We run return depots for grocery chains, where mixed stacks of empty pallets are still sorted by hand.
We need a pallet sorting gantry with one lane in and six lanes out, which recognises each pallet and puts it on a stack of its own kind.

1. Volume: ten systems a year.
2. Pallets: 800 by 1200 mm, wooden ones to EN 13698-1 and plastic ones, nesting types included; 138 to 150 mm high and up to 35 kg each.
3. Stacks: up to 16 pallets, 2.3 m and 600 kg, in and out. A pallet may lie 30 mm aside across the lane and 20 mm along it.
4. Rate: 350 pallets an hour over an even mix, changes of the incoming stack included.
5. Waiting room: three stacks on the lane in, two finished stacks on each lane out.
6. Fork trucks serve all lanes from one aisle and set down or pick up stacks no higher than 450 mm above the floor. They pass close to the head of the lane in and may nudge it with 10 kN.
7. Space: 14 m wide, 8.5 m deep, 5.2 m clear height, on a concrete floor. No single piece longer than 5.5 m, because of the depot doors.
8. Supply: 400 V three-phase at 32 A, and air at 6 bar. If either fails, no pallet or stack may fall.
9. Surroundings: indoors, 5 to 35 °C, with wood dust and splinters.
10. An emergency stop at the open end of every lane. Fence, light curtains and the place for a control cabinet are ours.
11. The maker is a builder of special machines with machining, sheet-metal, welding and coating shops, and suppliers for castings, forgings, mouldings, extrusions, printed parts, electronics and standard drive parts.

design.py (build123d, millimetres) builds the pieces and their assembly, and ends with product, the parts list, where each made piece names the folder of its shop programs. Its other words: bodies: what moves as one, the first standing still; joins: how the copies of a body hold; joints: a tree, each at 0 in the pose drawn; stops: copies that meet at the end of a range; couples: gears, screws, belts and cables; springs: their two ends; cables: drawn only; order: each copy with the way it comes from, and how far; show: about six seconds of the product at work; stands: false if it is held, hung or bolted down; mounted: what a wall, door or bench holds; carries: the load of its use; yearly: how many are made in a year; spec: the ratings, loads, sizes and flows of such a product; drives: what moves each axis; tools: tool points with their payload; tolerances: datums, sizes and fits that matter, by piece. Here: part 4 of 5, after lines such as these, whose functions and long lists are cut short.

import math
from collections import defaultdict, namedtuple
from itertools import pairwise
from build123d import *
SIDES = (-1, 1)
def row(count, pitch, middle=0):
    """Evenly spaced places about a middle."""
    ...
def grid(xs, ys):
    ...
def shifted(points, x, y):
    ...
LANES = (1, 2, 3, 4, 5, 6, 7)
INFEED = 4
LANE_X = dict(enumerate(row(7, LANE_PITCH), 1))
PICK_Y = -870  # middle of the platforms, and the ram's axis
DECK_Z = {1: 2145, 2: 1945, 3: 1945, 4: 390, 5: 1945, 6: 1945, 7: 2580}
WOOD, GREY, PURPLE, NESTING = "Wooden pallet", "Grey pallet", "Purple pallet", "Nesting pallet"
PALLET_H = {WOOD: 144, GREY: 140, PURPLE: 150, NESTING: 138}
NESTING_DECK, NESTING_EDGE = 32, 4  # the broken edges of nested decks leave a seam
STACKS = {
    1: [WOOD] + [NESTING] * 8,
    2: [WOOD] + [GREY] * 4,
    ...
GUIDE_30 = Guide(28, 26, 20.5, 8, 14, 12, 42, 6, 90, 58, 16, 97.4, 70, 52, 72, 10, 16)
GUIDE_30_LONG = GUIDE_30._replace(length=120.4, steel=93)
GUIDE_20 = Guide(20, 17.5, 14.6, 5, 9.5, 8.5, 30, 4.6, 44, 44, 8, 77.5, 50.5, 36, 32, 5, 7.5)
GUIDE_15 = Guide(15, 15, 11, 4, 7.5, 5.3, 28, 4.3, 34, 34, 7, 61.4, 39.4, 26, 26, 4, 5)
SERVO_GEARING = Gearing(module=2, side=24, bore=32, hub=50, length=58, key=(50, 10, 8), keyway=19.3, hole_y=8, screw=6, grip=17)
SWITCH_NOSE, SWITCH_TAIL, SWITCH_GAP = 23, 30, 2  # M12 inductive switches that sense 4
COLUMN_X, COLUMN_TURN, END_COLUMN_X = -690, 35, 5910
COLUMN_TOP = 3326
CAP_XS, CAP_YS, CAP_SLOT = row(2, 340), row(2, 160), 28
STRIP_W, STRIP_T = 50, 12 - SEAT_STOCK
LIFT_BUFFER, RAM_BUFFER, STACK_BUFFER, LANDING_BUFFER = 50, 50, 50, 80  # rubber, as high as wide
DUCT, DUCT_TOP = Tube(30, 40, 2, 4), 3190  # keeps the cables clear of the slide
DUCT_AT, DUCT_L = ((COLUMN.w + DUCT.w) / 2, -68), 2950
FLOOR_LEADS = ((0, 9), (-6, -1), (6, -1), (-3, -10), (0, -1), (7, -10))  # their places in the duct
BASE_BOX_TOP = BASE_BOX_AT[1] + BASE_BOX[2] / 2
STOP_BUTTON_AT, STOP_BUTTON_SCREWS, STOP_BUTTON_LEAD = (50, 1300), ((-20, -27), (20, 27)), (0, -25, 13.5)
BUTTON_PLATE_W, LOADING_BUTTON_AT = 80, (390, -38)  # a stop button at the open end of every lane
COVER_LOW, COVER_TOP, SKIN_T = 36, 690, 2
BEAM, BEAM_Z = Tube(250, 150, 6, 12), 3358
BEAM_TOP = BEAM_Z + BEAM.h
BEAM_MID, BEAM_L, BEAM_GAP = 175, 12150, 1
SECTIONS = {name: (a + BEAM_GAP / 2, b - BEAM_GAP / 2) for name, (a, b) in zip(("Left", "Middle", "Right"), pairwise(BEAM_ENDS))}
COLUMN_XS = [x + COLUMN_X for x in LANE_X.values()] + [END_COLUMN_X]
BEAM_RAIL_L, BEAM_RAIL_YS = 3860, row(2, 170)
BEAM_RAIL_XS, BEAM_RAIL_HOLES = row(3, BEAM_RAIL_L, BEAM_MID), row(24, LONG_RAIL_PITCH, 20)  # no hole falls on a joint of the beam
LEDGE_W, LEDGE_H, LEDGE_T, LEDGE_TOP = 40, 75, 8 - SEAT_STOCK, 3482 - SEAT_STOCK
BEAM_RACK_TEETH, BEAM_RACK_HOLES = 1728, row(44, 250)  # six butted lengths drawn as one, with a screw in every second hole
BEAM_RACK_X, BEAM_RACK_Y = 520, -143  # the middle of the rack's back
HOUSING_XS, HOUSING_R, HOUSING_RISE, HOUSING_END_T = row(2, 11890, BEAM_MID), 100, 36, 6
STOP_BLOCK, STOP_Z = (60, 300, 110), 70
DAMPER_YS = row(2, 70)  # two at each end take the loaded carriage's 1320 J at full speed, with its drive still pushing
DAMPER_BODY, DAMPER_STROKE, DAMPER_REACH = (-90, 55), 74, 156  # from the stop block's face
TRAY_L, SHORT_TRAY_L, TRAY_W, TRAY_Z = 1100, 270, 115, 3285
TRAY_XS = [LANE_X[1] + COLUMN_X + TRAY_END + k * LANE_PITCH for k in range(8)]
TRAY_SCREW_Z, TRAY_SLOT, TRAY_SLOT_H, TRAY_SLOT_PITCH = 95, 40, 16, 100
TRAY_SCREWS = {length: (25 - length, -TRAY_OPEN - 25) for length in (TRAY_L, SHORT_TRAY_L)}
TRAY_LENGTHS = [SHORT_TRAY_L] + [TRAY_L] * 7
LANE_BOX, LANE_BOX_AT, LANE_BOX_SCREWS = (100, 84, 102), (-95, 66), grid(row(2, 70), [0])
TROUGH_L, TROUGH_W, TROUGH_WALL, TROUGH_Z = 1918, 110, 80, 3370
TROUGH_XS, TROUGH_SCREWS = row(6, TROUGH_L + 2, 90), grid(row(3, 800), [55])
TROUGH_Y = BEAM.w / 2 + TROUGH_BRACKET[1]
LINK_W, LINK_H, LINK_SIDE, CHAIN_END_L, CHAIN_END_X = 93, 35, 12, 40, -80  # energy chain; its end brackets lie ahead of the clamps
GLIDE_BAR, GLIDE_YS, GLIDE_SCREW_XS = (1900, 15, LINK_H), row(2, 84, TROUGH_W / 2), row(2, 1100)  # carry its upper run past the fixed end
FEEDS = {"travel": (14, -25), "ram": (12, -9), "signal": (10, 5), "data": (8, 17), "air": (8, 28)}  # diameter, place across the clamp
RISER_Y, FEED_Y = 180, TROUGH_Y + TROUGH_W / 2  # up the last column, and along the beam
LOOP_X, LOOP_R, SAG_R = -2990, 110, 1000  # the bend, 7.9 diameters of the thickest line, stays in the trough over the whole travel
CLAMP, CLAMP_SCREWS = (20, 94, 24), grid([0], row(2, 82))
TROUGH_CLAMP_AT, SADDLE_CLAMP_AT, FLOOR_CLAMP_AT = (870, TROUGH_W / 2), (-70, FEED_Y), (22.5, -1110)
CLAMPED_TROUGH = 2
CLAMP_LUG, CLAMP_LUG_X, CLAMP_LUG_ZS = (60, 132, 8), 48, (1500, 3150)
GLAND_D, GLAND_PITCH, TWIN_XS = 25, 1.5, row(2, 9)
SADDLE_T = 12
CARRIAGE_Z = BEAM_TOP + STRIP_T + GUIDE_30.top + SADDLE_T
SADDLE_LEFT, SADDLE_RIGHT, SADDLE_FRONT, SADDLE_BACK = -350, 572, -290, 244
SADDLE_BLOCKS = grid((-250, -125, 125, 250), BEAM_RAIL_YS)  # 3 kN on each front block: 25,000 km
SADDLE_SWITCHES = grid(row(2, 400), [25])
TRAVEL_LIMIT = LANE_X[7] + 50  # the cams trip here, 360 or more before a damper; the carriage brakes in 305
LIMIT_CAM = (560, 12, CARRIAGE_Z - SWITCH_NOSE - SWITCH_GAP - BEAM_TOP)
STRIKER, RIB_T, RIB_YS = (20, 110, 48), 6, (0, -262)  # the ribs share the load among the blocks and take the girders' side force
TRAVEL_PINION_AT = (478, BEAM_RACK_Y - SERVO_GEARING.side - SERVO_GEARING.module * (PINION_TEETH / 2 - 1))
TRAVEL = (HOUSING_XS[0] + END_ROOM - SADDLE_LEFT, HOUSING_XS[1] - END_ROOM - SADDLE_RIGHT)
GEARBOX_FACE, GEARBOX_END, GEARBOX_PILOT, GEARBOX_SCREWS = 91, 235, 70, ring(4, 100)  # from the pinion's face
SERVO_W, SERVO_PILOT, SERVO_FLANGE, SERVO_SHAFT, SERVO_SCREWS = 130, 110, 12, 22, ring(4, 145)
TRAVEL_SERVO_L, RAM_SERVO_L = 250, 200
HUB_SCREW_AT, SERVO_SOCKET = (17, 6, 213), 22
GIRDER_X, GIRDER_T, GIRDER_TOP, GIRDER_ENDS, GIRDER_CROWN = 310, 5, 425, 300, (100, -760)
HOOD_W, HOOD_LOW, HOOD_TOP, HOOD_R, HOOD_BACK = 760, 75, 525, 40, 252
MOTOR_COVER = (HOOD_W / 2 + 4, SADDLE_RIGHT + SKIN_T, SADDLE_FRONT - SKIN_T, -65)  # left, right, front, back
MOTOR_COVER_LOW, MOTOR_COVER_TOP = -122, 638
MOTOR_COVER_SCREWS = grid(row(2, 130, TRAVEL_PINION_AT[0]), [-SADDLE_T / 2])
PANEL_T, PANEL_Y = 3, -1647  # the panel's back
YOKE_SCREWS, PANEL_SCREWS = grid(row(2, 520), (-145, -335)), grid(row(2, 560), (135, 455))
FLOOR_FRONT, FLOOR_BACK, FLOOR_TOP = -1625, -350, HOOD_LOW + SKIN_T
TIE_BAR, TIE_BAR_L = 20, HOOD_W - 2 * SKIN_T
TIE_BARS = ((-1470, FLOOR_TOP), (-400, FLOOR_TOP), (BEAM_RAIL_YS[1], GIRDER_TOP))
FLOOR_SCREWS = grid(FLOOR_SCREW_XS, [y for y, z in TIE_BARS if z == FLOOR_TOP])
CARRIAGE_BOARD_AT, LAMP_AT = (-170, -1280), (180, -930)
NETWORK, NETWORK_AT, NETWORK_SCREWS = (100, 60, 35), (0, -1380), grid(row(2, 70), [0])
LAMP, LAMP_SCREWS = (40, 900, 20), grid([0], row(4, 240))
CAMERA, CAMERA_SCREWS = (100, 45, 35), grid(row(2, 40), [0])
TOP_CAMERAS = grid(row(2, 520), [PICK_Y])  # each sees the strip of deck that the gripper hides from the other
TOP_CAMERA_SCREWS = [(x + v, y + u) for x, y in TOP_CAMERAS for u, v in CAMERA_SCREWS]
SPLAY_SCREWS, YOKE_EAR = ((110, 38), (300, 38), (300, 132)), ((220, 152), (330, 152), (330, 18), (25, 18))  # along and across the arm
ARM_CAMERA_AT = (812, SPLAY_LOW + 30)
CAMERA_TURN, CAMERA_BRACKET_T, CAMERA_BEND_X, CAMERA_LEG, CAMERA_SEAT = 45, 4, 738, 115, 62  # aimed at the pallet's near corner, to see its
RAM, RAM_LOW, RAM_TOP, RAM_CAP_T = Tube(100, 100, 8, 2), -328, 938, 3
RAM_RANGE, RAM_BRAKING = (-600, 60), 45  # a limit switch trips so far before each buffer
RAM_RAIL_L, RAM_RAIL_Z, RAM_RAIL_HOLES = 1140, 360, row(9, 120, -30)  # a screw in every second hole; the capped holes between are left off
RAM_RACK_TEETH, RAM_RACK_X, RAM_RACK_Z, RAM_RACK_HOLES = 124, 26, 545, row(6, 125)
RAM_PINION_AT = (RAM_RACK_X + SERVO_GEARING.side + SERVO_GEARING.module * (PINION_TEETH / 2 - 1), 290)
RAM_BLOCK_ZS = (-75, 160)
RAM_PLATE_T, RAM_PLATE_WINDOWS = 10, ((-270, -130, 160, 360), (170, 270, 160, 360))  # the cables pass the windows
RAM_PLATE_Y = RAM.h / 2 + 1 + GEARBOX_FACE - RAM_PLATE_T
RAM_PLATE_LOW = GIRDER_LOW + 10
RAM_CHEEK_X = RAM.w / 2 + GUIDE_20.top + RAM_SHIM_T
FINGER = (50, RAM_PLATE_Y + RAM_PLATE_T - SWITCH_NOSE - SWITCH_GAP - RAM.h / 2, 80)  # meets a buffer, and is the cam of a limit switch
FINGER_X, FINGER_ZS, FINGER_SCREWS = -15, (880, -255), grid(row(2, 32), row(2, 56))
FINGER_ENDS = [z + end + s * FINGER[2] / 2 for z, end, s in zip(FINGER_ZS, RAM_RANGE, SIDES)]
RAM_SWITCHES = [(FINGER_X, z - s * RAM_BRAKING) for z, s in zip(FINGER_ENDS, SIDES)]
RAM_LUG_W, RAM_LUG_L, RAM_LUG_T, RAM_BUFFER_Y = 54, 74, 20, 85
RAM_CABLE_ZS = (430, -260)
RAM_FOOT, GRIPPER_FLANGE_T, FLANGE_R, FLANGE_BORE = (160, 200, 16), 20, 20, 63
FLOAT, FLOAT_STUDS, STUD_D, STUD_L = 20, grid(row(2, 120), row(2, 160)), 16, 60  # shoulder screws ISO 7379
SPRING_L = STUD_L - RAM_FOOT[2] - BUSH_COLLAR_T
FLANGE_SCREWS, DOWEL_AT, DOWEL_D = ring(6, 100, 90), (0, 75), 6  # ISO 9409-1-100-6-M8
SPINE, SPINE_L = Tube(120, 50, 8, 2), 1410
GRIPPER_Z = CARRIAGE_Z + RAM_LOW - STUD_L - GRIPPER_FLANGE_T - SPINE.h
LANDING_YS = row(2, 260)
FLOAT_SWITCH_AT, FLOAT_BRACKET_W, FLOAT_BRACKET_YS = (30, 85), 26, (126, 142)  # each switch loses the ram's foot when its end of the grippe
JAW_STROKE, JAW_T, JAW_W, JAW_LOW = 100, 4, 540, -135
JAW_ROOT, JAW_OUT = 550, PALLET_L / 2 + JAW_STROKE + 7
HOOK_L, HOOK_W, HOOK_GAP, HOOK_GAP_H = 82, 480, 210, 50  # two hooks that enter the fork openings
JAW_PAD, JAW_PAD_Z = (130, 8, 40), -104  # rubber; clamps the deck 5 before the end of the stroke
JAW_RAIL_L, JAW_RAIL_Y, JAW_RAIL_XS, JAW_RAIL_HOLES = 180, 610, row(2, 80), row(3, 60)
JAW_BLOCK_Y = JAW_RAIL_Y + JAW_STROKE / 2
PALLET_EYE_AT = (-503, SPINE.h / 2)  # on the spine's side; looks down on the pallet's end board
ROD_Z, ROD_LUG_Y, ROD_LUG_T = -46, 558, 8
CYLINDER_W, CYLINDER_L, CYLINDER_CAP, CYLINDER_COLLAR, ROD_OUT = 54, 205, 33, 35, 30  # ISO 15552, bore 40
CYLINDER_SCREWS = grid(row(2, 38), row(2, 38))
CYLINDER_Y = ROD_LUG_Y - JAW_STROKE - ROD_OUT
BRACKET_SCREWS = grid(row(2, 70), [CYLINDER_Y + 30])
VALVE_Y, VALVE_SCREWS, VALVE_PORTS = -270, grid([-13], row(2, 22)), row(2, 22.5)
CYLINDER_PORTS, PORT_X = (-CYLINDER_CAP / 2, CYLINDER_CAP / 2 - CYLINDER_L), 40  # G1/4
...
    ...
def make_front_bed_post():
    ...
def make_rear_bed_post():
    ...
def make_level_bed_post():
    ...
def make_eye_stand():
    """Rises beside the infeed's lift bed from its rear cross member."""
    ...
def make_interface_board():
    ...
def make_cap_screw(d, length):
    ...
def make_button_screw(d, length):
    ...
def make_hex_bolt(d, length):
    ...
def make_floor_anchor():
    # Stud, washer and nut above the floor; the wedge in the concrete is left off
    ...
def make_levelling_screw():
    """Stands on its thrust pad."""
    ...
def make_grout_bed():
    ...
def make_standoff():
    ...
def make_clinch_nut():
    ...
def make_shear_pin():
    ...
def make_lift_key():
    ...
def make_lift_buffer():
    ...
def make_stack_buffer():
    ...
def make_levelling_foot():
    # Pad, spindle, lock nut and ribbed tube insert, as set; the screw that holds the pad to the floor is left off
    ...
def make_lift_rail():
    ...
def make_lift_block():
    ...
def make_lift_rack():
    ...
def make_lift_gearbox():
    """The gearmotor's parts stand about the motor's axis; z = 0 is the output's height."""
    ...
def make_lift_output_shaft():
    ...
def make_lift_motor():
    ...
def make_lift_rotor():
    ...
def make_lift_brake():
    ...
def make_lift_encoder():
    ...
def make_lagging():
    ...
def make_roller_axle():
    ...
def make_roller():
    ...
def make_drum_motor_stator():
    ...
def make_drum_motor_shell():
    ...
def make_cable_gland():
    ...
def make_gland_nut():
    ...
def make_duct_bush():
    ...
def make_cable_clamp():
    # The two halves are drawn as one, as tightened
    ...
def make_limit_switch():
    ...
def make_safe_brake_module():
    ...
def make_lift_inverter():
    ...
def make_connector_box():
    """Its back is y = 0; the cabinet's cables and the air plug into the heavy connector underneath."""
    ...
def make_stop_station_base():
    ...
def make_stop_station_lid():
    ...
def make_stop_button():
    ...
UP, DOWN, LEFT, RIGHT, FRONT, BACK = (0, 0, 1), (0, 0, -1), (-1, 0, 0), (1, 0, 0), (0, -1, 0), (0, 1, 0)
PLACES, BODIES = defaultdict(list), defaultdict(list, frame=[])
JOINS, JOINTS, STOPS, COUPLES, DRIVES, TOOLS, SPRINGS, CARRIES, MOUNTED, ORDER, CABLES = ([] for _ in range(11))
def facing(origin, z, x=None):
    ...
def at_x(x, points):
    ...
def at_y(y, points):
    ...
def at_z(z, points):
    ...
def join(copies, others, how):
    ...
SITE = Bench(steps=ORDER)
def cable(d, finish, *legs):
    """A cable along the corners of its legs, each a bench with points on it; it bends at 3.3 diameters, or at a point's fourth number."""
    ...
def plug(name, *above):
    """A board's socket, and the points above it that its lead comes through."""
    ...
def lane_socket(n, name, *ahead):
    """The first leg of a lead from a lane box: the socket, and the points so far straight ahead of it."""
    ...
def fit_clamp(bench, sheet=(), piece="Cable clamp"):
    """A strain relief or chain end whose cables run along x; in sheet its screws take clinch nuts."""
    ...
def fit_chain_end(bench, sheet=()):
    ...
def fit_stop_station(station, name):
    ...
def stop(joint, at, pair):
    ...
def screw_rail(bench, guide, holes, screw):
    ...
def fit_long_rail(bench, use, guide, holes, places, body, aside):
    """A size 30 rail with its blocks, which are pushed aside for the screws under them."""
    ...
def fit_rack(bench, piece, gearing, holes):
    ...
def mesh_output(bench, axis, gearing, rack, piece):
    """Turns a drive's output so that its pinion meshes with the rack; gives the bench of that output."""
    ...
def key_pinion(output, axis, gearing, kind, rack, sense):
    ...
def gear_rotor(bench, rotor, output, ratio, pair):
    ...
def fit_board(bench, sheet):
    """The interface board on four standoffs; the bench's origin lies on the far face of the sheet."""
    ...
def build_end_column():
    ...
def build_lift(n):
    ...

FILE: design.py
def build_beam():
    for name, (start, end) in SECTIONS.items():
        bench, middle = SITE.aside(), middle_of(SECTIONS[name])
        beam = bench.fit(f"{name} beam", [(middle, 0, BEAM_Z + BEAM.h / 2)])
        pads = [x + u for x in COLUMN_XS for u in CAP_XS if start < x + u < end]
        bench.fit("Beam pad", at_z(BEAM_Z, grid(pads, [0])), DOWN, weld=beam)
        seats = at_z(BEAM_TOP + STRIP_T, grid([middle_of(strip_span(name))], BEAM_RAIL_YS))
        strips = bench.fit(f"{name} strip", seats, weld=beam)
        bench.fit(f"{name} shoulder", seats[:1], weld=strips[:1])  # the rear rail and the rack are set from the front rail
        bench.fit(f"{name} ledge", [(middle, -BEAM.w / 2, LEDGE_TOP)], FRONT, weld=beam)
        brackets = [p for x in TROUGH_XS for p in shifted(TROUGH_SCREWS, x, TROUGH_Z) if start < p[0] < end]
        bench.fit("Trough bracket", at_y(TROUGH_Y, brackets), BACK, weld=beam)
        for s, place, (x, y) in zip(SIDES, HOUSINGS, SADDLE_SWITCHES):
            if start < place.position.X < end:
                bench.fit("Stop block", [place], weld=beam)
                bench.fit("Limit cam", [(x + s * (TRAVEL_LIMIT + LIMIT_CAM[0] / 2), y, BEAM_TOP)], weld=beam)
        SITE.take(f"{name.lower()} beam", bench)
        SITE.screw("Cap screw M16x30", DOWN, at_z(COLUMN_TOP, grid(pads, CAP_YS)))
    for x, y in grid(BEAM_RAIL_XS, BEAM_RAIL_YS):
        blocks = [u - x for u, v in SADDLE_BLOCKS if (x, v) == (BEAM_MID, y)]
        fit_long_rail(SITE.on(Pos(x, y, BEAM_TOP + STRIP_T)), "Beam", GUIDE_30_LONG, BEAM_RAIL_HOLES, blocks, "carriage", aside=700)
    rack = fit_rack(SITE.on(facing((BEAM_RACK_X, BEAM_RACK_Y, LEDGE_TOP), UP, LEFT)), "Beam rack", SERVO_GEARING, BEAM_RACK_HOLES)
    rods = []
    for k, place in enumerate(HOUSINGS, 1):
        site = SITE.on(place)
        housing = site.aside()
        shell = housing.fit("Housing shell")
        for s in SIDES:
            housing.fit("Housing end", [(0, s * (STOP_BLOCK[1] + HOUSING_END_T) / 2, 0)], (0, s, 0), weld=shell)
        for y in DAMPER_YS:
            damper, name = site.on(facing((STOP_BLOCK[0] / 2, y, STOP_Z), RIGHT)), f"damper {len(rods) + 1}"
            rods += damper.put([damper.copy("Damper body"), damper.copy("Damper rod", body=name)], travel=95)[1:]
            damper.joint(name, "slide", DOWN, range=[0, DAMPER_STROKE])
            damper.screw("Damper nut", DOWN, [(0, 0, -STOP_BLOCK[0])])
        site.take(f"end housing {k}", housing)
        for s in SIDES:
            site.screw("Hex bolt M16x30", (0, s, 0), [(0, s * (STOP_BLOCK[1] / 2 + HOUSING_END_T), STOP_Z)])
    rear = SITE.on(Pos(0, BEAM.w / 2, 0))
    rear.fit("Short tray", [(TRAY_XS[0], 0, TRAY_Z)], BACK)
    rear.fit("Cable tray", at_z(TRAY_Z, grid(TRAY_XS[1:], [0])), BACK)
    rear.screw("Button screw M6x10", BACK, [(x + u, SKIN_T, TRAY_Z + TRAY_SCREW_Z) for x, length in zip(TRAY_XS, TRAY_LENGTHS) for u in TRAY_SCREWS[length]])
    boxes = shifted(grid(TRAY_XS[:-1], [0]), *LANE_BOX_AT)
    rear.fit("Lane box", at_z(TRAY_Z + SKIN_T, boxes), RIGHT, 170)
    rear.screw("Button screw M5x10", DOWN, at_z(TRAY_Z, [p for at in boxes for p in shifted(LANE_BOX_SCREWS, *at)]))
    for k, x in enumerate(TROUGH_XS):
        place = SITE.on(Pos(x, TROUGH_Y, TROUGH_Z))
        if k < CLAMPED_TROUGH:
            place.fit("Chain trough", way=BACK)
        else:
            trough = place.aside()
            sheet = trough.fit("Chain trough")
            if k == CLAMPED_TROUGH:
                fit_chain_end(trough.on(Pos(*TROUGH_CLAMP_AT, SKIN_T)), sheet)
            else:
                trough.fit("Glide bar", at_z(SKIN_T, grid([0], GLIDE_YS)), travel=90)
                trough.screw("Button screw M5x10", DOWN, at_z(0, grid(GLIDE_SCREW_XS, GLIDE_YS)))
            place.take(f"trough {k + 1}", trough, BACK)
        place.screw("Button screw M6x10", BACK, at_y(SKIN_T, TROUGH_SCREWS))

    y, low = BEAM.w / 2 + LANE_BOX_AT[1], TRAY_Z + SKIN_T + 9
    for n in LANES:
        source = lane_socket(n + 1, "trunk in") if n + 1 in LANE_X else (SITE, *at_x(END_COLUMN_X + 10, grid([y], (low, BASE_BOX_TOP))))
        cable(16, POWER, lane_socket(n, "trunk out", 550), (SITE, (TRAY_XS[n] - TRAY_L + 200, y, low)), source)
    return rack, rods


def fit_eye(bench):
    bench.fit("Photo eye", travel=20)
    bench.screw("Button screw M6x10", UP, [(0, 0, 2)], travel=15)
    return bench


def fit_servo_drive(bench, axis, kind, rack, sense, ratio):
    """Gearbox, pinion and servo; the bench's origin is the pinion's face, and its z runs toward the motor."""
    output, carrier = mesh_output(bench, axis, SERVO_GEARING, rack, f"{kind} planet carrier")
    sun = bench.copy(f"{kind} sun shaft", body=f"{axis} rotor")
    bench.put([bench.copy(f"{kind} gearbox"), carrier, sun], travel=100)
    bench.screw("Cap screw M8x25", DOWN, at_z(GEARBOX_FACE - (SADDLE_T if axis == "carriage" else RAM_PLATE_T), GEARBOX_SCREWS))
    key_pinion(output, axis, SERVO_GEARING, "Servo", rack, sense)
    motor, rotor = bench.put([bench.copy(f"{kind} servo"), bench.copy(f"{kind} rotor", body=f"{axis} rotor")])
    bench.screw("Cap screw M8x25", UP, at_z(GEARBOX_END + SERVO_FLANGE, SERVO_SCREWS))
    bench.on(body=f"{axis} rotor").screw("Cap screw M5x16", BACK, [HUB_SCREW_AT], travel=80)
    join([sun], [rotor], "clamp")
    gear_rotor(bench, f"{axis} rotor", output.body, ratio, [sun, carrier])
    return [motor, rotor]


def build_ram(bench):
    tube = bench.fit("Ram")
    foot = bench.fit("Ram foot", [(0, 0, RAM_LOW)], DOWN, weld=tube)
    bench.fit("Ram cap", [(0, 0, RAM_TOP)], weld=tube)
    join(bench.fit("Float bush", at_z(RAM_LOW - RAM_FOOT[2], FLOAT_STUDS), DOWN), foot, "press")
    for s in SIDES:
        seat = bench.on(facing((s * RAM.w / 2, 0, RAM_RAIL_Z), (s, 0, 0), UP))
        seat.put([seat.copy("Ram rail"), *[seat.copy("Ram block", (z - RAM_RAIL_Z, 0, 0), "carriage") for z in RAM_BLOCK_ZS]])
        screw_rail(seat, GUIDE_20, RAM_RAIL_HOLES, "Cap screw M5x16")
    rack = fit_rack(bench.on(facing((RAM_RACK_X, RAM.h / 2, RAM_RACK_Z), BACK, UP)), "Ram rack", SERVO_GEARING, RAM_RACK_HOLES)
    fingers = bench.fit("Stop finger", at_y(RAM.h / 2, grid([FINGER_X], FINGER_ZS)), BACK)
    bench.screw("Cap screw M8x80", BACK, at_y(RAM.h / 2 + FINGER[1], [p for z in FINGER_ZS for p in shifted(FINGER_SCREWS, FINGER_X, z)]), travel=85)
    bench.fit("Twin gland", [facing((0, -RAM.h / 2, z), FRONT, RIGHT) for z in RAM_CABLE_ZS], FRONT)
    return rack, fingers


def build_carriage(beam_rack, damper_rods):
    site = SITE.on(Pos(0, 0, CARRIAGE_Z), "carriage")
    ram = site.on(Pos(0, PICK_Y, 0), "ram").aside()
    ram_rack, fingers = build_ram(ram)

    bench = site.aside()
    guide = bench.on(Pos(0, PICK_Y, 0))
    saddle = bench.fit("Saddle")
    girders = bench.fit("Girder", [(x, 0, 0) for x in row(2, 2 * GIRDER_X + GIRDER_T)], weld=saddle)
    plate = guide.fit("Ram plate", [(0, RAM_PLATE_Y, 0)], travel=600, weld=girders)
    ribs = bench.fit("Saddle rib", at_z(0, grid([0], RIB_YS)), travel=450, weld=saddle + girders)
    bench.fit("Girder brace", [(0, 0, RAM_PLATE_LOW)], travel=400, weld=girders + plate + ribs[1:])
    strikers = [bench.fit("Striker", [(x + s * STRIKER[0] / 2, 0, BEAM_TOP + STOP_Z - CARRIAGE_Z)], (s, 0, 0), weld=saddle) for s, x in zip(SIDES, (SADDLE_LEFT, SADDLE_RIGHT))]
    guide.fit("Ram cheek", [(x, 0, 0) for x in row(2, 2 * RAM_CHEEK_X + RAM_PLATE_T)], FRONT, weld=plate)
    seats = [z + s * RAM_BUFFER for z, s in zip(FINGER_ENDS, SIDES)]
    guide.fit("Ram lug", [(FINGER_X, RAM_BUFFER_Y, z) for z in (seats[0], seats[1] + RAM_LUG_T)], FRONT, weld=plate)
    for y, z in TIE_BARS:
        bench.fit("Tie bar", [(0, y, z)], DOWN if z == FLOOR_TOP else UP, weld=girders)
    for piece in ("Hood bulkhead", "Yoke"):
        bench.fit(piece, [(0, PANEL_Y, 0)], FRONT, weld=girders)
    for end, finger, z, way in zip(RAM_RANGE, fingers, seats, (UP, DOWN)):
        stop("ram", end, [finger] + guide.screw("Ram buffer", way, [(FINGER_X, RAM_BUFFER_Y, z)]))
    guide.screw("Limit switch", BACK, at_y(RAM_PLATE_Y + RAM_PLATE_T, RAM_SWITCHES))
    travel_drive = bench.on(Pos(*TRAVEL_PINION_AT, -GEARBOX_FACE))
    ram_drive = guide.on(facing(at_y(RAM.h / 2 + 1, [RAM_PINION_AT])[0], BACK, UP))
    travel_motor = fit_servo_drive(travel_drive, "carriage", "Travel", beam_rack, 1, 5)
    ram_motor = fit_servo_drive(ram_drive, "ram", "Ram", ram_rack, 1, 10)
    bench.screw("Limit switch", UP, at_z(0, SADDLE_SWITCHES))
    fit_chain_end(bench.on(Pos(*SADDLE_CLAMP_AT, 0)))
    site.take("carriage", bench, travel=200)
    site.screw("Cap screw M10x25", UP, at_z(0, [p for at in SADDLE_BLOCKS for p in shifted(block_screws(GUIDE_30), *at)]))
    site.take("ram", ram, path=[(0, -200, 0), (0, 0, 900)])
    for s in SIDES:
        site.fit("Ram shim", [facing((s * RAM_CHEEK_X, PICK_Y, z), (-s, 0, 0), UP) for z in RAM_BLOCK_ZS], FRONT)
        screws = [p for z in RAM_BLOCK_ZS for p in shifted(block_screws(GUIDE_20, upright=True), PICK_Y, z)]
        site.screw("Cap screw M5x16", (s, 0, 0), at_x(s * (RAM_CHEEK_X + RAM_PLATE_T), screws))

    floor = site.on(Pos(0, 0, HOOD_LOW)).aside()
    sheet = floor.fit("Hood floor")
    board = fit_board(floor.on(Pos(*CARRIAGE_BOARD_AT, 0) * Rot(0, 0, -90)), sheet)
    fit_clamp(floor.on(Pos(*FLOOR_CLAMP_AT, SKIN_T) * Rot(0, 0, 90)), sheet)
    floor.fit("Network switch", [(*NETWORK_AT, SKIN_T)])
    floor.screw("Button screw M5x10", DOWN, at_z(0, shifted(NETWORK_SCREWS, *NETWORK_AT)))
    floor.fit("Camera", [facing((*at, 0), DOWN, BACK) for at in TOP_CAMERAS], DOWN)
    floor.fit("Light bar", [facing((*LAMP_AT, 0), DOWN, RIGHT)], DOWN)
    floor.screw("Button screw M5x10", UP, at_z(SKIN_T, TOP_CAMERA_SCREWS + shifted(LAMP_SCREWS, *LAMP_AT)))
    site.take("hood floor", floor, DOWN, 700)
    site.screw("Button screw M5x10", DOWN, at_z(HOOD_LOW, FLOOR_SCREWS))
    hood = site.aside()
    skin = hood.fit("Hood")
    hood.fit("Hood back", [(0, HOOD_BACK - 4, 0)], BACK, weld=skin)
    site.take("hood", hood, travel=900)
    site.fit("Front panel", [(0, PANEL_Y, 0)], FRONT)
    site.screw("Button screw M5x10", FRONT, at_y(PANEL_Y - PANEL_T, YOKE_SCREWS + PANEL_SCREWS))
    for s, hand in zip(SIDES, ("Left", "Right")):
        site.screw("Button screw M5x10", (s, 0, 0), at_x(s * HOOD_W / 2, shifted(TIE_BARS, 0, TIE_BAR / 2)))
        site.fit(f"{hand} camera arm", [(0, PANEL_Y, 0)], FRONT)
        site.screw("Button screw M5x10", FRONT, at_y(PANEL_Y - PANEL_T, on_splay(SPLAY_SCREWS, s)))
        x, z = s * ARM_CAMERA_AT[0], ARM_CAMERA_AT[1]
        bracket = site.on(Pos(0, PANEL_Y, z) * Rot(0, 90 - 90 * s, 0)).aside()
        bracket.fit("Camera bracket")
        camera = bracket.on(CAMERA_FRAME.location)
        camera.fit("Camera")
        camera.screw("Button screw M5x10", DOWN, at_z(-CAMERA_BRACKET_T, CAMERA_SCREWS))
        site.take(f"{hand.lower()} camera", bracket, path=[(0, 3, 0), (0, 0, -80)])
        site.screw("Button screw M5x10", FRONT, at_y(PANEL_Y - PANEL_T, shifted(CAMERA_SCREWS, x, z)))
        y, down = NETWORK_AT[1], PANEL_Y + 14
        cable(6, DATA, (site, (s * 35, y, FLOOR_TOP + NETWORK[2]), (s * 35, y, 220), (s * 330, y, 220), (s * 330, down, 220), (s * 330, down, -260), (x, down, -880), (x, down + 18, z)),
              (camera, *[(CAMERA[0] / 2 + u, 0, CAMERA[2] / 2) for u in (35, 0)]))
    cover = site.aside()
    cover.fit("Motor cover lid", [(0, 0, MOTOR_COVER_TOP)], weld=cover.fit("Motor cover"))
    site.take("motor cover", cover, travel=700)
    site.screw("Button screw M5x10", FRONT, at_y(MOTOR_COVER[2], MOTOR_COVER_SCREWS))

    SITE.joint("carriage", "slide", RIGHT, (0, 0, CARRIAGE_Z), range=list(TRAVEL))
    site.joint("ram", "slide", UP, (0, PICK_Y, 0), range=list(RAM_RANGE))
    for end, striker, rod in zip(TRAVEL, strikers, damper_rods[::2]):  # one of each pair
        stop("carriage", end, striker + [rod])
    DRIVES.append({"joint": "carriage", "by": travel_motor, "rated": 1160, "peak": 3480, "speed": 2500, "brake": True})  # 7.2 N m x 5 x 0.97 on a radius of 30
    DRIVES.append({"joint": "ram", "by": ram_motor, "rated": 1520, "peak": 4560, "speed": 940, "brake": True})  # 4.8 N m x 10 x 0.95 on a radius of 30

    valve, distributor = build_gripper()

    def round_the_loop(y, rise, start):
        """The energy chain's way, from so far past one clamp to so far past the other; its upper run sinks and glides on the lower."""
        fixed, low = TROUGH_XS[CLAMPED_TROUGH] + TROUGH_CLAMP_AT[0], TROUGH_Z + SKIN_T + rise
        high, glide, moving = low + 2 * LOOP_R, low + LINK_H, SADDLE_CLAMP_AT[0]
        bend = [(LOOP_X, y, z, LOOP_R) for z in (low, high)]
        return ((SITE, (fixed + start, y, low), *bend, (LOOP_X + 250, y, high, SAG_R), (LOOP_X + 1000, y, glide, SAG_R)),
                (site, (moving - 1000, y, glide - CARRIAGE_Z, SAG_R), (moving - 250, y, rise, SAG_R), (moving + start, y, rise)))

    def feed(name, finish, z, *legs):
        """From the connector box up the last column, through the energy chain and in under the hood's back."""
        (d, place), rise = FEEDS[name], CLAMP[2] / 2
        x, riser, y, inside = END_COLUMN_X + CLAMP_LUG_X + rise, RISER_Y + place, FEED_Y + place, 20 + place
        cable(d, finish, (SITE, *at_x(x, ((riser, BASE_BOX_TOP), (riser, CLAMP_LUG_ZS[-1] + 40), (y, TROUGH_Z - 65), (y, TROUGH_Z + SKIN_T + rise)))),
              *round_the_loop(y, rise, 0), (site, *at_x(inside, ((y, rise), (RISER_Y, rise), (RISER_Y, z)))), *legs)

    for y in row(2, LINK_W - LINK_SIDE, FEED_Y):  # the chain's links are drawn as its two side bands
        cable(LINK_SIDE, "black plastic", *round_the_loop(y, LINK_H / 2, CHAIN_END_X - CHAIN_END_L))

    def down_the_ram(place, twin):
        """Through a place of the floor's clamp, round a hanging loop and through the ram's two glands."""
        (enter, leave), x, z = RAM_CABLE_ZS, FLOOR_CLAMP_AT[0] - FEEDS[place][1], FLOOR_TOP + CLAMP[2] / 2
        return ((guide, (x, -290, 250), (x, -290, z), (x, -180, z), (x, -180, 0)),
                (ram, (twin, -112, 0), (twin, -112, enter), (twin, 0, enter), (twin, 0, leave), (twin, -130, leave)))

    x, y = TRAVEL_PINION_AT
    feed("travel", POWER, 150, (site, (0, 0, 150), (345, 0, 150), (345, y + 110, 40), (x, y + 110, 40), (x, y + 110, 500), (x, y, 500)),
         (travel_drive, (0, 0, GEARBOX_END + TRAVEL_SERVO_L + SERVO_SOCKET)))  # under the hood's edge, so that the hood lifts off
    feed("ram", POWER, RAM_PINION_AT[1], (ram_drive, (0, 0, 950), (0, 0, GEARBOX_END + RAM_SERVO_L + SERVO_SOCKET)))
    feed("signal", SIGNAL, 200, (site, (-200, 100, 200)), (board, *plug("supply", 117)))
    feed("data", DATA, 240, (site, (-170, 130, 240), (-170, -1100, 240), (-12, NETWORK_AT[1], 240), (-12, NETWORK_AT[1], FLOOR_TOP + NETWORK[2])))
    feed("air", AIR, 280, (site, (-230, 160, 280), (-230, PICK_Y - 290, 280)), *down_the_ram("air", TWIN_XS[0]), (valve, (-90, 70, 100), (-90, 0, 11), (-PORT_X, 0, 11)))
    cable(8, SIGNAL, (board, *plug("outputs", 167)[::-1]), *down_the_ram("data", TWIN_XS[1]), (distributor, *distributor_socket("ram", 130)))
    for first, second in (("supply", "control"), ("outputs", "inputs")):  # cores that go on to the next socket
        cable(5, SIGNAL, (board, *plug(first, 60)[::-1], *plug(second, 60)))
    for s, at in zip(SIDES, TOP_CAMERAS):
        cable(6, DATA, (floor, (s * 12, NETWORK_AT[1], SKIN_T + NETWORK[2]), (s * 12, NETWORK_AT[1], 75), (*at, 75), (*at, 0)))
    cable(5, SIGNAL, (floor, (*LAMP_AT, 0), (*LAMP_AT, 50), (LAMP_AT[0], -1130, 50)), (board, *plug("outputs", 42)))
    for s, at in zip(SIDES, SADDLE_SWITCHES):
        cable(5, SIGNAL, (site, (*at, SWITCH_TAIL), (*at, 190), (-160 + 5 * s, -300, 190), (-160 + 5 * s, -1100, 190)), (board, *plug("inputs", 107)))
    tail = RAM_PLATE_Y + RAM_PLATE_T + SWITCH_TAIL
    for (x, z), past in zip(RAM_SWITCHES, (-145, -113)):  # through the ram plate's window, and up through the floor's hatch
        cable(5, SIGNAL, (guide, (x, tail, z), (x, tail + 30, z), (past, tail + 30, z), (past, -100, z), (past, -100, 205), (past, -230, 205)), (board, *plug("inputs", 122)))


def distributor_socket(name, above):
    return [(0, DISTRIBUTOR_SOCKETS[name], z) for z in (above, DISTRIBUTOR_TOP)]


def build_gripper():
    site = SITE.on(Pos(0, PICK_Y, GRIPPER_Z), "float")
    bench = site.aside()
    top = SPINE.h + GRIPPER_FLANGE_T
    spine = bench.fit("Spine", [(0, 0, SPINE.h / 2)])
    flange = bench.fit("Gripper flange", [(0, 0, top)])
    join(bench.fit("Dowel", [(*DOWEL_AT, SPINE.h - 7)]), flange, "press")
    bench.screw("Cap screw M8x30", UP, at_z(top, FLANGE_SCREWS))
    valve = bench.on(Pos(0, VALVE_Y, SPINE.h))
    valve.fit("Valve")
    valve.screw("Cap screw M4x30", UP, at_z(22, VALVE_SCREWS))
    distributor = bench.on(Pos(0, DISTRIBUTOR_Y, SPINE.h))
    distributor.fit("Gripper distributor")
    distributor.screw("Cap screw M4x30", UP, at_z(DISTRIBUTOR[2], DISTRIBUTOR_SCREWS))
    for name, y, z in (("front coil", -70, 60), ("rear coil", 70, 72)):
        cable(5, SIGNAL, (valve, (0, y, 22), (0, y, z)), (distributor, *distributor_socket(name, z)))
    bench.screw("Large buffer", DOWN, at_z(0, grid([0], LANDING_YS)))
    eye = fit_eye(bench.on(facing((SPINE.w / 2, *PALLET_EYE_AT), RIGHT, DOWN)))
    cable(5, SIGNAL, (eye, EYE_PLUG, (-90, *EYE_PLUG[1:])), (distributor, *distributor_socket("eye", 65)))
    jaws = []
    for s, name in zip(SIDES, ("front jaw", "rear jaw")):
        end = bench.on(Rot(0, 0, 90 - 90 * s))
        for x in JAW_RAIL_XS:
            seat = end.on(facing((x, JAW_RAIL_Y, 0), DOWN, BACK))
            seat.fit("Jaw rail")
            screw_rail(seat, GUIDE_15, JAW_RAIL_HOLES, "Cap screw M4x16")
            seat.on(body=name).fit("Jaw block", [(JAW_BLOCK_Y - JAW_RAIL_Y, 0, 0)], RIGHT, 90)
        unit = end.on(Pos(0, CYLINDER_Y, 0)).aside()
        cylinder = unit.on(facing((0, 0, ROD_Z), BACK, (s, 0, 0)))
        parts = cylinder.put([cylinder.copy("Cylinder body"), cylinder.copy("Cylinder rod", body=name)])
        unit.fit("Cylinder bracket", way=BACK, travel=170)
        cylinder.screw("Cap screw M6x16", UP, at_z(JAW_T, CYLINDER_SCREWS))
        end.take(f"{name} cylinder", unit, DOWN)
        end.screw("Cap screw M6x16", DOWN, at_z(-JAW_T, BRACKET_SCREWS))
        moving = end.on(body=name)
        jaw = moving.aside()
        jaws += jaw.fit("Jaw")
        jaw.fit("Rod lug", [(0, ROD_LUG_Y, ROD_Z)], DOWN, weld=jaws[-1:])
        join(jaw.fit("Jaw pad", at_y(JAW_OUT - JAW_T, grid(row(2, (HOOK_GAP + HOOK_W) / 2), [JAW_PAD_Z])), FRONT, 90), jaws[-1:], "glue")
        moving.take(name, jaw, BACK, 200)
        moving.screw("Cap screw M4x8", DOWN, at_z(-GUIDE_15.top - JAW_T, [p for x in JAW_RAIL_XS for p in shifted(block_screws(GUIDE_15), x, JAW_BLOCK_Y)]))
        moving.screw("Rod nut", BACK, [(0, ROD_LUG_Y + ROD_LUG_T, ROD_Z)], travel=25)
        end.joint(name, "slide", FRONT, (0, JAW_BLOCK_Y, ROD_Z), range=[0, JAW_STROKE])
        DRIVES.append({"joint": name, "by": parts, "rated": 633, "peak": 754, "speed": 200, "brake": False})  # bore 40 at 6 bar
        for port, z, x in zip(VALVE_PORTS, CYLINDER_PORTS, (95, 80)):
            y, high = s * (CYLINDER_Y + z), SPINE.h + 11 + 4 * s
            cable(6, AIR, (bench, (PORT_X, VALVE_Y + port, high), (x + 4 * s, VALVE_Y + port, high), (x + 4 * s, y, ROD_Z), (PORT_X, y, ROD_Z)))
        y, switch = DISTRIBUTOR_Y + DISTRIBUTOR_SOCKETS[name], s * (CYLINDER_Y - CYLINDER_L + CYLINDER_CAP + 20)  # where the piston lies when the jaw is shut
        x = 3 * s - 76
        cable(4, SIGNAL, (bench, (-23, switch, ROD_Z), (x, switch, ROD_Z), (x, y, ROD_Z), (x, y, SPINE.h + 55)), (distributor, *distributor_socket(name, 55)))
    seats = at_z(top, FLOAT_STUDS)
    for spring, (x, y, z) in zip(bench.fit("Float spring", seats), seats):
        SPRINGS.append({"copy": spring, "from": ["float", bench.spot((x, y, z))], "to": ["ram", bench.spot((x, y, z + SPRING_L))]})
    site.take("gripper", bench, DOWN)
    studs = site.screw("Shoulder screw", UP, seats, travel=85)
    (x, y), z = FLOAT_SWITCH_AT, SPINE.h + float_switch_seat()
    for s, name in zip(SIDES, ("front float", "rear float")):
        end = site.on(Pos(x, 0, SPINE.h) * Rot(0, 0, 90 - 90 * s))
        sensor = end.aside()
        sensor.fit("Float bracket")
        sensor.screw("Limit switch", UP, [(0, y, z - SPINE.h)])
        end.take(f"{name} switch", sensor, path=[(0, 25, 0), (s * 150, 0, 0)])
        end.screw("Cap screw M5x16", UP, at_z(JAW_T, grid([0], FLOAT_BRACKET_YS)))
        tail, out = z + SWITCH_TAIL, 112 + 3 * s
        cable(5, SIGNAL, (site, (x, s * y, tail), (x, s * y, tail + 22), (out, s * y, tail + 22), (out, DISTRIBUTOR_Y + DISTRIBUTOR_SOCKETS[name], SPINE.h + 85)),
              (distributor, *distributor_socket(name, 85)))
    site.on(body="ram").joint("float", "slide", UP, (0, 0, top), range=[0, FLOAT])
    stop("float", 0, [studs[0], "Ram foot-1"])
    stop("float", FLOAT, flange + ["Float bush-1"])
    TOOLS.insert(0, {"on": spine[0], "at": site.spot((0, 0, JAW_LOW)), "payload_kg": 35})
    CARRIES.append({"on": jaws, "newtons": 515})  # 35 kg with a dynamic factor of 1.5
    return valve, distributor


def across(y, side=-1, z=0):
    """The place of a roller or shaft whose own z runs toward that side of the lane."""
    return facing((0, y, z), (side, 0, 0), UP)


def weld_bed(bench, frame, depth, members, tracks=(LANE_W / 2,)):
    ties = bench.fit("Cross member", at_z(-depth - MEMBER.h / 2, grid([0], members)))
    return ties, bench.fit(frame, [Rot(0, 0, turn) * Pos(-x, 0, 0) for x in tracks for turn in (0, 180)], weld=ties)


def upright(bench, x, y, z):
    """The place on the floor, plumb under a point of a bed."""
    p = point(bench.frame, x, y, z)
    return bench.frame.inverse() * Pos(p.X, p.Y, 0)


def fit_feet(bench, posts, floors):
    for post_copy, foot in zip(posts, bench.on(floors[0]).put([bench.copy("Levelling foot", floor) for floor in floors], DOWN)):
        join([foot], [post_copy], "press")
        MOUNTED.append(foot)


def stand_bed(bench, pieces, ties, members, x, depth):
    posts, floors = [], []
    for piece, tie, y in zip(pieces, ties, members):
        pair = [upright(bench, s * x, y, -depth - MEMBER.h) for s in SIDES]
        posts += bench.fit(piece, [floor * Pos(0, 0, FOOT_H) for floor in pair], DOWN, weld=[tie])
        floors += pair
    fit_feet(bench, posts, floors)


ROLLERS = {
    "plain": ("Roller axle", "Roller"),
    "brake": ("Brake roller axle", "Brake roller", "Brake lagging"),
    "drum": ("Drum motor stator", "Drum motor shell", "Drum lagging"),
    "short": ("Short roller axle", "Short roller"),
}


def drop_rollers(site, rollers, frames):
    """Lays rollers, each (name, kind, place), into the slots of two frames; gives their shells."""
    units = []
    for name, kind, place in rollers:
        fixed, *turning = ROLLERS[kind]
        units.append([site.copy(fixed, place), *[site.copy(piece, place, name) for piece in turning]])
        site.joint(name, "hinge", RIGHT, point(place, 0, 0, 300))
        join(units[-1][:1], frames, "rests")
        if kind == "drum":
            DRIVES.append({"joint": name, "by": units[-1][:2], "rated": 25, "peak": 60, "speed": 382, "brake": True})  # 0.3 m/s
    site.put([name for unit in units for name in unit], travel=120)
    return [unit[1] for unit in units]


def build_lift_bed(n):
    site = SITE.on(Pos(LANE_X[n], 0, 0) * (LEVEL_BED if n == INFEED else SLOPED_BED))
    bench = site.aside()
    ties, frames = weld_bed(bench, "Bed frame", BED_DEPTH, BED_MEMBERS.values())
    stand_bed(bench, ["Level bed post"] * 2 if n == INFEED else ["Front bed post", "Rear bed post"], ties, BED_MEMBERS.values(), BED_POST_X, BED_DEPTH)
    if n == INFEED:
        y = BED_MEMBERS["rear"] + MEMBER.w / 2
        bench.fit("Eye stand", [(0, y, 0)], BACK, weld=ties[1:])
        wire_eye(n, 4, fit_eye(bench.on(facing(at_y(y, [BED_EYE_AT])[0], FRONT, LEFT))))
    SITE.take(f"lift bed {n}", bench)
    rollers = [(f"conveyor {n}", "drum", across(y)) if k == DRUM_ROLLER else (f"bed {n} roller {k + 1}", "plain", across(y)) for k, y in enumerate(BED_ROLLERS)]
    drop_rollers(site, rollers, frames)
    end = point(site.frame, -LANE_W / 2, BED_ROLLERS[DRUM_ROLLER], 0)
    floor_cable(n, 0, 12, POWER, end - (55, 0, 0), end)


def floor_cable(n, k, d, finish, behind, end, beside=0):
    """The k-th lead from a lane box: down the column's long duct, along the floor under the rollers, and up behind its plug."""
    square, low, x = SITE.on(Pos(LANE_X[n] + COLUMN_X, 0, 0)), d / 2 + 1, 570 + 14 * k
    run = square.on(Rot(0, 0, COLUMN_TURN) * Pos(*DUCT_AT) * Pos(*FLOOR_LEADS[k]))
    cable(d, finish, lane_socket(n, k, 233 + 12 * k),
          (run, (0, 0, DUCT_TOP + 40), (0, 0, 170), (25, 0, 100), (25, 0, low)),
          (square, (x, 20 - 8 * k, low), (x, behind.Y + beside, low)), (SITE, (behind.X, behind.Y + beside, low), behind, end))


def wire_eye(n, k, eye):
    end, behind = (point(eye.frame, EYE_PLUG[0] - back, *EYE_PLUG[1:]) for back in (0, 20))
    floor_cable(n, k, 5, SIGNAL, behind, end, beside=65)  # round the levelling foot


def fit_lane_stop(n, plate):
    """The stop button on its plate at a lane's open end."""
    station = plate.on(Pos(0, 0, LEG_CAP_T))
    fit_stop_station(station, f"stop button {n}")
    end, behind = (point(station.frame * Pos(0, -back, 0), *STOP_BUTTON_LEAD) for back in (0, 35))
    floor_cable(n, 5, 5, SIGNAL, behind, end, beside=65)

def build_outfeed(n):
    site = SITE.on(Pos(LANE_X[n], 0, 0) * OUTFEED_BED)
    bench = site.aside()
    halves = [weld_bed(bench.on(Pos(0, y, 0)), "Outfeed frame", FRAME_DEPTH, [member - y, tie - y])[1]
              for y, member, tie in zip(row(2, OUTFEED_L / 2), OUTFEED_MEMBERS.values(), OUTFEED_TIES)]
    legs, floors, tops, ears = [], [], [], []
    for s, *frames in zip(SIDES, *halves):
        join(frames[:1], frames[1:], "weld")
        ears += bench.fit("End stop ear", [Pos(s * END_STOP_L / 2, *END_STOP_AT) * Rot(0, 90 - 90 * s, 0)], FRONT, weld=frames[:1])
        for (end, y), frame in zip(OUTFEED_MEMBERS.items(), frames):
            gusset = bench.fit("Leg gusset", [Pos(s * LANE_W / 2, y, 0) * Rot(0, 0, 90 + 90 * s)], (s, 0, 0), weld=[frame])
            floors.append(upright(bench, s * LEG_X, y, LEG_RISE))
            tops.append(Pos(s * LEG_X, y, LEG_RISE) * Rot(-SLOPE, 0, 0))
            legs.append(bench.copy(f"{end.title()} leg", floors[-1] * Pos(0, 0, FOOT_H)))
            join(legs[-1:], gusset, "weld")
        bench.put(legs[-2:], (s, 0, 0))
    button = tops.pop(2) * Pos((BUTTON_PLATE_W - LEG_CAP_W) / 2 + 2, 0, 0) * Rot(0, 0, 90)  # on the right front leg
    bench.fit("Button plate", [button], weld=legs[2:3])
    for cap, leg in zip(bench.fit("Leg cap", tops), legs[:2] + legs[3:]):
        join([cap], [leg], "weld")
    bench.fit("End stop tube", [(0, *END_STOP_AT)], FRONT, 150, weld=ears)
    fit_feet(bench, legs, floors)
    for k, top, turn in zip((2, 1), tops, (0, FULL_EYE_TURN)):
        wire_eye(n, k, fit_eye(bench.on(top * Pos(0, 0, LEG_CAP_T) * Rot(0, 0, turn))))
    fit_lane_stop(n, bench.on(button))
    SITE.take(f"outfeed {n}", bench)
    rollers = [(f"lane {n} roller {k + 1}", "brake" if k in BRAKE_ROLLERS else "plain", across(y)) for k, y in enumerate(OUTFEED_ROLLERS)]
    drop_rollers(site, rollers[:len(rollers) // 2], halves[0])
    drop_rollers(site, rollers[len(rollers) // 2:], halves[1])


def fit_infeed_drive(drive):
    """The gearmotor between the split tracks, with a half shaft to each side; gives the two sprockets."""
    case, hollow = drive.copy("Infeed gearmotor"), drive.copy("Infeed hollow shaft", across(0), "infeed")
    motor = drive.on(Plane.XZ.location)
    rotor = motor.copy("Infeed rotor", body="infeed rotor")
    drive.put([case, hollow, rotor], LEFT)
    drive.screw("Cap screw M8x25", RIGHT, at_x(GEARMOTOR_HANGER_X + HANGER_T, CONVEYOR_GEAR_SCREWS))
    drive.joint("infeed", "hinge", RIGHT)
    gear_rotor(motor, "infeed rotor", "infeed", 22, [rotor, hollow])
    DRIVES.append({"joint": "infeed", "by": [case, rotor], "rated": 78, "peak": 150, "speed": 382, "brake": False})  # 3.75 N m x 22 x 0.95; 0.3 m/s
    sprockets = []
    for s, hand in zip(SIDES, ("left", "right")):
        shaft = drive.on(across(0, s), "infeed").aside()
        shaft.fit("Half shaft")
        shaft.fit("Shaft key", at_x(SHAFT_D / 2 - SHAFT_KEY_SEAT, grid([0], SHAFT_KEY_XS)), RIGHT, 15)
        sprockets += shaft.fit("Drive sprocket", [(0, 0, CHAIN_XS[1])], travel=170)
        shaft.screw("Set screw M6x8", RIGHT, [(SHAFT_D / 2 - SHAFT_KEY_SEAT + SHAFT_KEY[2] + 8, 0, CHAIN_XS[1] + SET_SCREW_Z)])
        shaft.put([shaft.copy("Bearing housing", (0, 0, BEARING_X), "frame"), shaft.copy("Bearing inner ring", (0, 0, BEARING_X))], travel=100)
        shaft.screw("Set screw M6x8", RIGHT, [((SHAFT_D - SHAFT_PLAY) / 2 + 8, 0, BEARING_X + INSERT_SCREW_Z)])
        drive.take(f"{hand} half shaft", shaft, path=[(s * 72, 0, 0), (0, 0, -120)])
        drive.screw("Cap screw M10x25", (s, 0, 0), at_x(s * (BEARING_X + 14), BEARING_SCREWS))
    return sprockets


def motor_socket(box, k, z):
    """The first leg of a lead from the motor distributor: out of the k-th socket and down to that height."""
    ends = [point(box.frame, MOTOR_SOCKETS[k], 0, MOTOR_SOCKET_TOP + ahead) for ahead in (0, 60)]
    return [*ends, Vector(ends[1].X, ends[1].Y, z)]


def build_split_section(site):
    """The infeed's rear section: two chain-driven tracks, with the gearmotor between them. Gives the motor distributor."""
    bench = site.aside()
    ties, frames = weld_bed(bench, "Infeed frame", FRAME_DEPTH, INFEED_MEMBERS, (LANE_W / 2, -TRACK_X))
    tracks = (frames[::3], frames[1:3])
    drive = bench.on(Pos(0, DRIVE_Y, DRIVE_Z))
    drive.fit("Gearmotor hanger", [(GEARMOTOR_HANGER_X, 0, 0)], DOWN, weld=ties[1:])
    drive.fit("Bearing hanger", [(-BEARING_X, 0, 0), (BEARING_X - HANGER_T, 0, 0)], DOWN, weld=ties[1:])
    for s, (_, inner) in zip(SIDES, tracks):
        bench.fit("Guard post", [(s * x, y, 0) for x, y in GUARD_POSTS], weld=[inner])
    pad = bench.on(Pos(-(LANE_W + LEG_CAP_W) / 2, INFEED_MEMBERS[-1], EYE_LEVEL - EYE_LENS_Z - LEG_CAP_T))
    pad.fit("Leg cap", way=LEFT, weld=frames[:1])
    box = bench.on(facing(at_y(INFEED_MEMBERS[0] - MEMBER.w / 2 - FRAME_T, [MOTOR_BOX_AT])[0], FRONT, RIGHT))
    box.fit("Box plate", weld=ties[:1])
    stand_bed(bench, ["Infeed post"] * 2, ties, INFEED_MEMBERS, INFEED_POST_X, FRAME_DEPTH)
    wire_eye(INFEED, 1, fit_eye(pad.on(Pos(0, 0, LEG_CAP_T))))
    box.fit("Motor distributor")
    box.screw("Button screw M5x10", DOWN, at_z(-FRAME_T, MOTOR_BOX_SCREWS))
    sprockets = fit_infeed_drive(drive)
    SITE.take("infeed section 1", bench)
    for s, hand, pair, sprocket in zip(SIDES, ("left", "right"), tracks, sprockets):
        rollers = [(f"{hand} track roller {i + 1}", "short", across(v, s)) for i, v in enumerate(INFEED_ROLLERS[::-1])]
        train, chains = [("infeed", sprocket, drive)], []
        train += [(name, wheel, site.on(Pos(place.position))) for (name, _, place), wheel in zip(rollers, drop_rollers(site, rollers, pair))]
        for i, ((driver, wheel, axis), (follower, next_wheel, _)) in enumerate(pairwise(train)):
            chains.append(axis.copy("Roller chain" if i else "Drive chain", facing((s * CHAIN_XS[(i + 1) % 2], 0, 0), RIGHT, FRONT if i else UP)))
            COUPLES.append({"follows": follower, "drive": driver, "between": [next_wheel, wheel], "belt": chains[-1]})
        ORDER.append({"put": chains, "in_place": "opened"})  # each loop is closed by its connecting link
    end, behind, _ = motor_socket(box, -1, 0)
    floor_cable(INFEED, 3, 10, POWER, behind, end)
    lead, end = motor_socket(box, -2, 6), point(drive.frame, -40, -245, 85)
    cable(10, POWER, (SITE, *lead, *at_x(lead[0].X, grid([end.Y], (6, end.Z))), end))
    return box


def fit_chain_guards(site):
    for s, hand in zip(SIDES, ("left", "right")):
        guard = site.aside()
        cover = guard.fit("Chain guard", [Rot(0, 0, 90 - 90 * s)])
        guard.fit("Guide nose", [Pos(0, -INFEED_L / 2, CHAIN_GUARD_TOP - NOSE_T / 2) * Rot(0, 90 - 90 * s, 0)], FRONT, weld=cover)
        site.take(f"{hand} chain guard", guard, travel=120)
        site.screw("Button screw M6x10", UP, [(s * x, y, CHAIN_GUARD_TOP) for x, y in GUARD_POSTS])


def build_infeed():
    rear, *sections = [SITE.on(Pos(0, y - PICK_Y, 0) * LEVEL_BED) for y in INFEED_YS[::-1]]
    box, axle_ends = build_split_section(rear), []
    for k, site in enumerate(sections, 2):
        bench = site.aside()
        ties, frames = weld_bed(bench, "Infeed frame", FRAME_DEPTH, INFEED_MEMBERS)
        if site is sections[-1]:
            wall, y = bench.fit("Infeed end plate", [(0, -INFEED_L / 2, 0)], FRONT, weld=frames), -INFEED_L / 2 - END_PLATE_T
            pad = bench.on(Pos(EYE_PLUG[1], y - LEG_CAP_W / 2, END_EYE_Z - EYE_LENS_Z - LEG_CAP_T) * Rot(0, 0, 90))
            pad.fit("Leg cap", way=LEFT, weld=wall)
            button = bench.on(Pos(at_y(y - BUTTON_PLATE_W / 2, [LOADING_BUTTON_AT])[0]) * Rot(0, 0, -90))
            button.fit("Button plate", way=RIGHT, weld=wall)
        stand_bed(bench, ["Infeed post"] * 2, ties, INFEED_MEMBERS, INFEED_POST_X, FRAME_DEPTH)
        if site is sections[-1]:
            wire_eye(INFEED, 2, fit_eye(pad.on(Pos(0, 0, LEG_CAP_T))))
            fit_lane_stop(INFEED, button)
        SITE.take(f"infeed section {k}", bench)
        rollers = [(f"infeed section {k} roller {i + 1}", "drum" if i in INFEED_DRUMS else "plain", across(y)) for i, y in enumerate(INFEED_ROLLERS[::-1])]
        drop_rollers(site, rollers, frames)
        axle_ends += [point(site.frame * rollers[i][2], 0, 0, LANE_W / 2) for i in INFEED_DRUMS]
    fit_chain_guards(rear)
    for k, end in enumerate(axle_ends):
        lead = motor_socket(box, k, 5)
        cable(8, POWER, (SITE, *lead, (lead[0].X, end.Y, 5), *at_x(end.X - 36, grid([end.Y], (5, end.Z))), end))

    guard = SITE.on(Pos(0, GUARD_Y, 0)).aside()
    plate = guard.fit("Guard")
    MOUNTED.extend(plate + guard.fit("Left guard side", way=LEFT, weld=plate) + guard.fit("Right guard side", way=RIGHT, weld=plate))
    SITE.take("guard", guard)
    anchors = GUARD_HOLES + [(s * x, y) for s in SIDES for x, y in GUARD_SIDE_HOLES]
    MOUNTED.extend(SITE.screw("Guard anchor", UP, at_z(GUARD_T, shifted(anchors, 0, GUARD_Y))))


def stack_pallets(n):
    """A stack lies loose on its platform; the infeed's top pallet is taken off toward its lane. Gives the height of the stack's top."""
    below, z = [], DECK_Z[n]
    site = SITE.on(Pos(LANE_X[n], PICK_Y, 0), f"lift {n}")
    for k, kind in enumerate(STACKS[n], 1):
        if k == 1:
            site.joint(f"stack {n}", "slide", UP, (0, 0, z), range=[0, 100], loose=True)
            site = site.on(body=f"stack {n}")
        elif (n, k) == (INFEED, len(STACKS[n])):
            site.joint("picked pallet", "slide", TRANSFER.normalized(), (0, 0, z), range=[0, TRANSFER.length], loose=True, after=dict.fromkeys(("lift 5", "lift 6"), DUCK))
            below, site = [], site.on(body="picked pallet")
        pallet = site.fit(kind, [(0, 0, z)], travel=120)
        join(pallet, below, "rests")
        below, z = pallet, z + (NESTING_DECK if kind == NESTING else PALLET_H[kind])
    return z


POWER, SIGNAL, DATA, AIR = "black rubber", "dark grey plastic", "green plastic", "orange plastic"
TRANSFER, DUCK = Vector(LANE_X[7], 0, 60), -290  # the way of the picked pallet, and the drop of the stacks that it passes
HOUSINGS = [Pos(x, 0, BEAM_TOP) * Rot(0, 0, turn) for x, turn in zip(HOUSING_XS, (0, 180))]

for lane in LANES:
    build_lift(lane)
build_end_column()
build_carriage(*build_beam())
for lane in LANES:
    build_infeed() if lane == INFEED else build_outfeed(lane)
STACK_TOP = {lane: stack_pallets(lane) for lane in LANES}


def copies(piece, shape):
    return [place * shape for place in PLACES[piece]]


if __name__ == "__main__":
    assembly = Compound(children=[
        *copies("Foot", make_foot()),  # Foot
        *copies("Floor pad", make_floor_pad()),  # Floor pad
        *copies("Base plate", make_base_plate()),  # Base plate
        *copies("Lift column", make_lift_column()),  # Lift column
        *copies("Column cap", make_column_cap()),  # Column cap
        *copies("Column strip", make_column_strip()),  # Column strip
        *copies("Column shoulder", make_column_shoulder()),  # Column shoulder
        *copies("Rack strip", make_rack_strip()),  # Rack strip
        *copies("Buffer lug", make_buffer_lug()),  # Buffer lug
        *copies("Long duct", make_long_duct()),  # Long duct
        *copies("Cable hanger", make_cable_hanger()),  # Cable hanger
        *copies("Eye lug", make_eye_lug()),  # Eye lug
        *copies("Duct bush", make_duct_bush()),  # Duct bush
        *copies("Lift block", make_lift_block()),  # Lift block
        *copies("Lift rail", make_lift_rail()),  # Lift rail
        *copies("Cap screw M8x25", make_cap_screw(8, 25)),  # Cap screw M8x25
        *copies("Lift rack", make_lift_rack()),  # Lift rack
        *copies("Cap screw M8x40", make_cap_screw(8, 40)),  # Cap screw M8x40
        *copies("Lift buffer", make_lift_buffer()),  # Lift buffer
        *copies("Floor anchor", make_floor_anchor()),  # Floor anchor
        *copies("Levelling screw", make_levelling_screw()),  # Levelling screw
        *copies("Grout bed", make_grout_bed()),  # Grout bed
        *copies("Slide back", make_slide_back()),  # Slide back
        *copies("Slide side", make_slide_side()),  # Slide side
        *copies("Drive shelf", make_drive_shelf()),  # Drive shelf
        *copies("Clinch nut", make_clinch_nut()),  # Clinch nut
        *copies("Lift output shaft", make_lift_output_shaft()),  # Lift output shaft
        *copies("Lift motor", make_lift_motor()),  # Lift motor
        *copies("Lift rotor", make_lift_rotor()),  # Lift rotor
        *copies("Lift gearbox", make_lift_gearbox()),  # Lift gearbox
        *copies("Lift brake", make_lift_brake()),  # Lift brake
        *copies("Lift encoder", make_lift_encoder()),  # Lift encoder
        *copies("Drive plate", make_drive_plate()),  # Drive plate
        *copies("Shear pin", make_shear_pin()),  # Shear pin
        *copies("Cap screw M10x25", make_cap_screw(10, 25)),  # Cap screw M10x25
        *copies("Lift key", make_lift_key()),  # Lift key
        *copies("Lift pinion", make_lift_pinion()),  # Lift pinion
        *copies("End washer", make_end_washer()),  # End washer
        *copies("Hex bolt M10x25", make_hex_bolt(10, 25)),  # Hex bolt M10x25
        *copies("Limit switch", make_limit_switch()),  # Limit switch
        *copies("Cable gland", make_cable_gland()),  # Cable gland
        *copies("Gland nut", make_gland_nut()),  # Gland nut
        *copies("Standoff", make_standoff()),  # Standoff
        *copies("Interface board", make_interface_board()),  # Interface board
        *copies("Button screw M3x6", make_button_screw(3, 6)),  # Button screw M3x6
        *copies("Lift inverter", make_lift_inverter()),  # Lift inverter
        *copies("Safe brake module", make_safe_brake_module()),  # Safe brake module
        *copies("Button screw M6x10", make_button_screw(6, 10)),  # Button screw M6x10
        *copies("Lift shim", make_lift_shim()),  # Lift shim
        *copies("Arm cross tube", make_arm_cross_tube()),  # Arm cross tube
        *copies("Arm cheek", make_arm_cheek()),  # Arm cheek
        *copies("Lift arm", make_lift_arm()),  # Lift arm
        *copies("Arm cap", make_arm_cap()),  # Arm cap
        *copies("Arm sleeve", make_arm_sleeve()),  # Arm sleeve
        *copies("Cheek shim", make_cheek_shim()),  # Cheek shim
        *copies("Cap screw M12x25", make_cap_screw(12, 25)),  # Cap screw M12x25
        *copies("Cross member", make_cross_member()),  # Cross member
        *copies("Bed frame", make_bed_frame()),  # Bed frame
        *copies("Front bed post", make_front_bed_post()),  # Front bed post
        *copies("Rear bed post", make_rear_bed_post()),  # Rear bed post
        *copies("Levelling foot", make_levelling_foot()),  # Levelling foot
        *copies("Roller axle", make_roller_axle()),  # Roller axle
        *copies("Roller", make_roller()),  # Roller
        *copies("Drum motor stator", make_drum_motor_stator()),  # Drum motor stator
        *copies("Drum motor shell", make_drum_motor_shell()),  # Drum motor shell
        *copies("Drum lagging", make_lagging()),  # Drum lagging
        *copies("Platform arm side", make_platform_arm_side()),  # Platform arm side
        *copies("Platform boss", make_platform_boss()),  # Platform boss
        *copies("Platform slat", make_platform_slat()),  # Platform slat
        *copies("Platform free side", make_platform_free_side()),  # Platform free side
        *copies("Platform end", make_platform_end()),  # Platform end
        *copies("Platform cap", make_platform_cap()),  # Platform cap
        *copies("Stop post", make_stop_post()),  # Stop post
        *copies("Stack buffer", make_stack_buffer()),  # Stack buffer
        *copies("Cap screw M12x120", make_cap_screw(12, 120)),  # Cap screw M12x120
        *copies("Lift cover wall", make_lift_cover_wall()),  # Lift cover wall
        *copies("Lift cover top", make_lift_cover_top()),  # Lift cover top
        *copies("Button screw M5x10", make_button_screw(5, 10)),  # Button screw M5x10
        *copies("Level bed post", make_level_bed_post()),  # Level bed post
        *copies("Eye stand", make_eye_stand()),  # Eye stand
        *copies("End column", make_end_column()),  # End column
        *copies("Clamp lug", make_clamp_lug()),  # Clamp lug
        *copies("Cable clamp", make_cable_clamp()),  # Cable clamp
        *copies("Cap screw M5x30", make_cap_screw(5, 30)),  # Cap screw M5x30
        *copies("Connector box", make_connector_box()),  # Connector box
        *copies("Stop station base", make_stop_station_base()),  # Stop station base
        *copies("Cap screw M4x8", make_cap_screw(4, 8)),  # Cap screw M4x8
        *copies("Stop station lid", make_stop_station_lid()),  # Stop station lid
        *copies("Stop button", make_stop_button()),  # Stop button
        *copies("Left beam", make_left_beam()),  # Left beam
        *copies("Beam pad", make_beam_pad()),  # Beam pad
        *copies("Left strip", make_left_strip()),  # Left strip
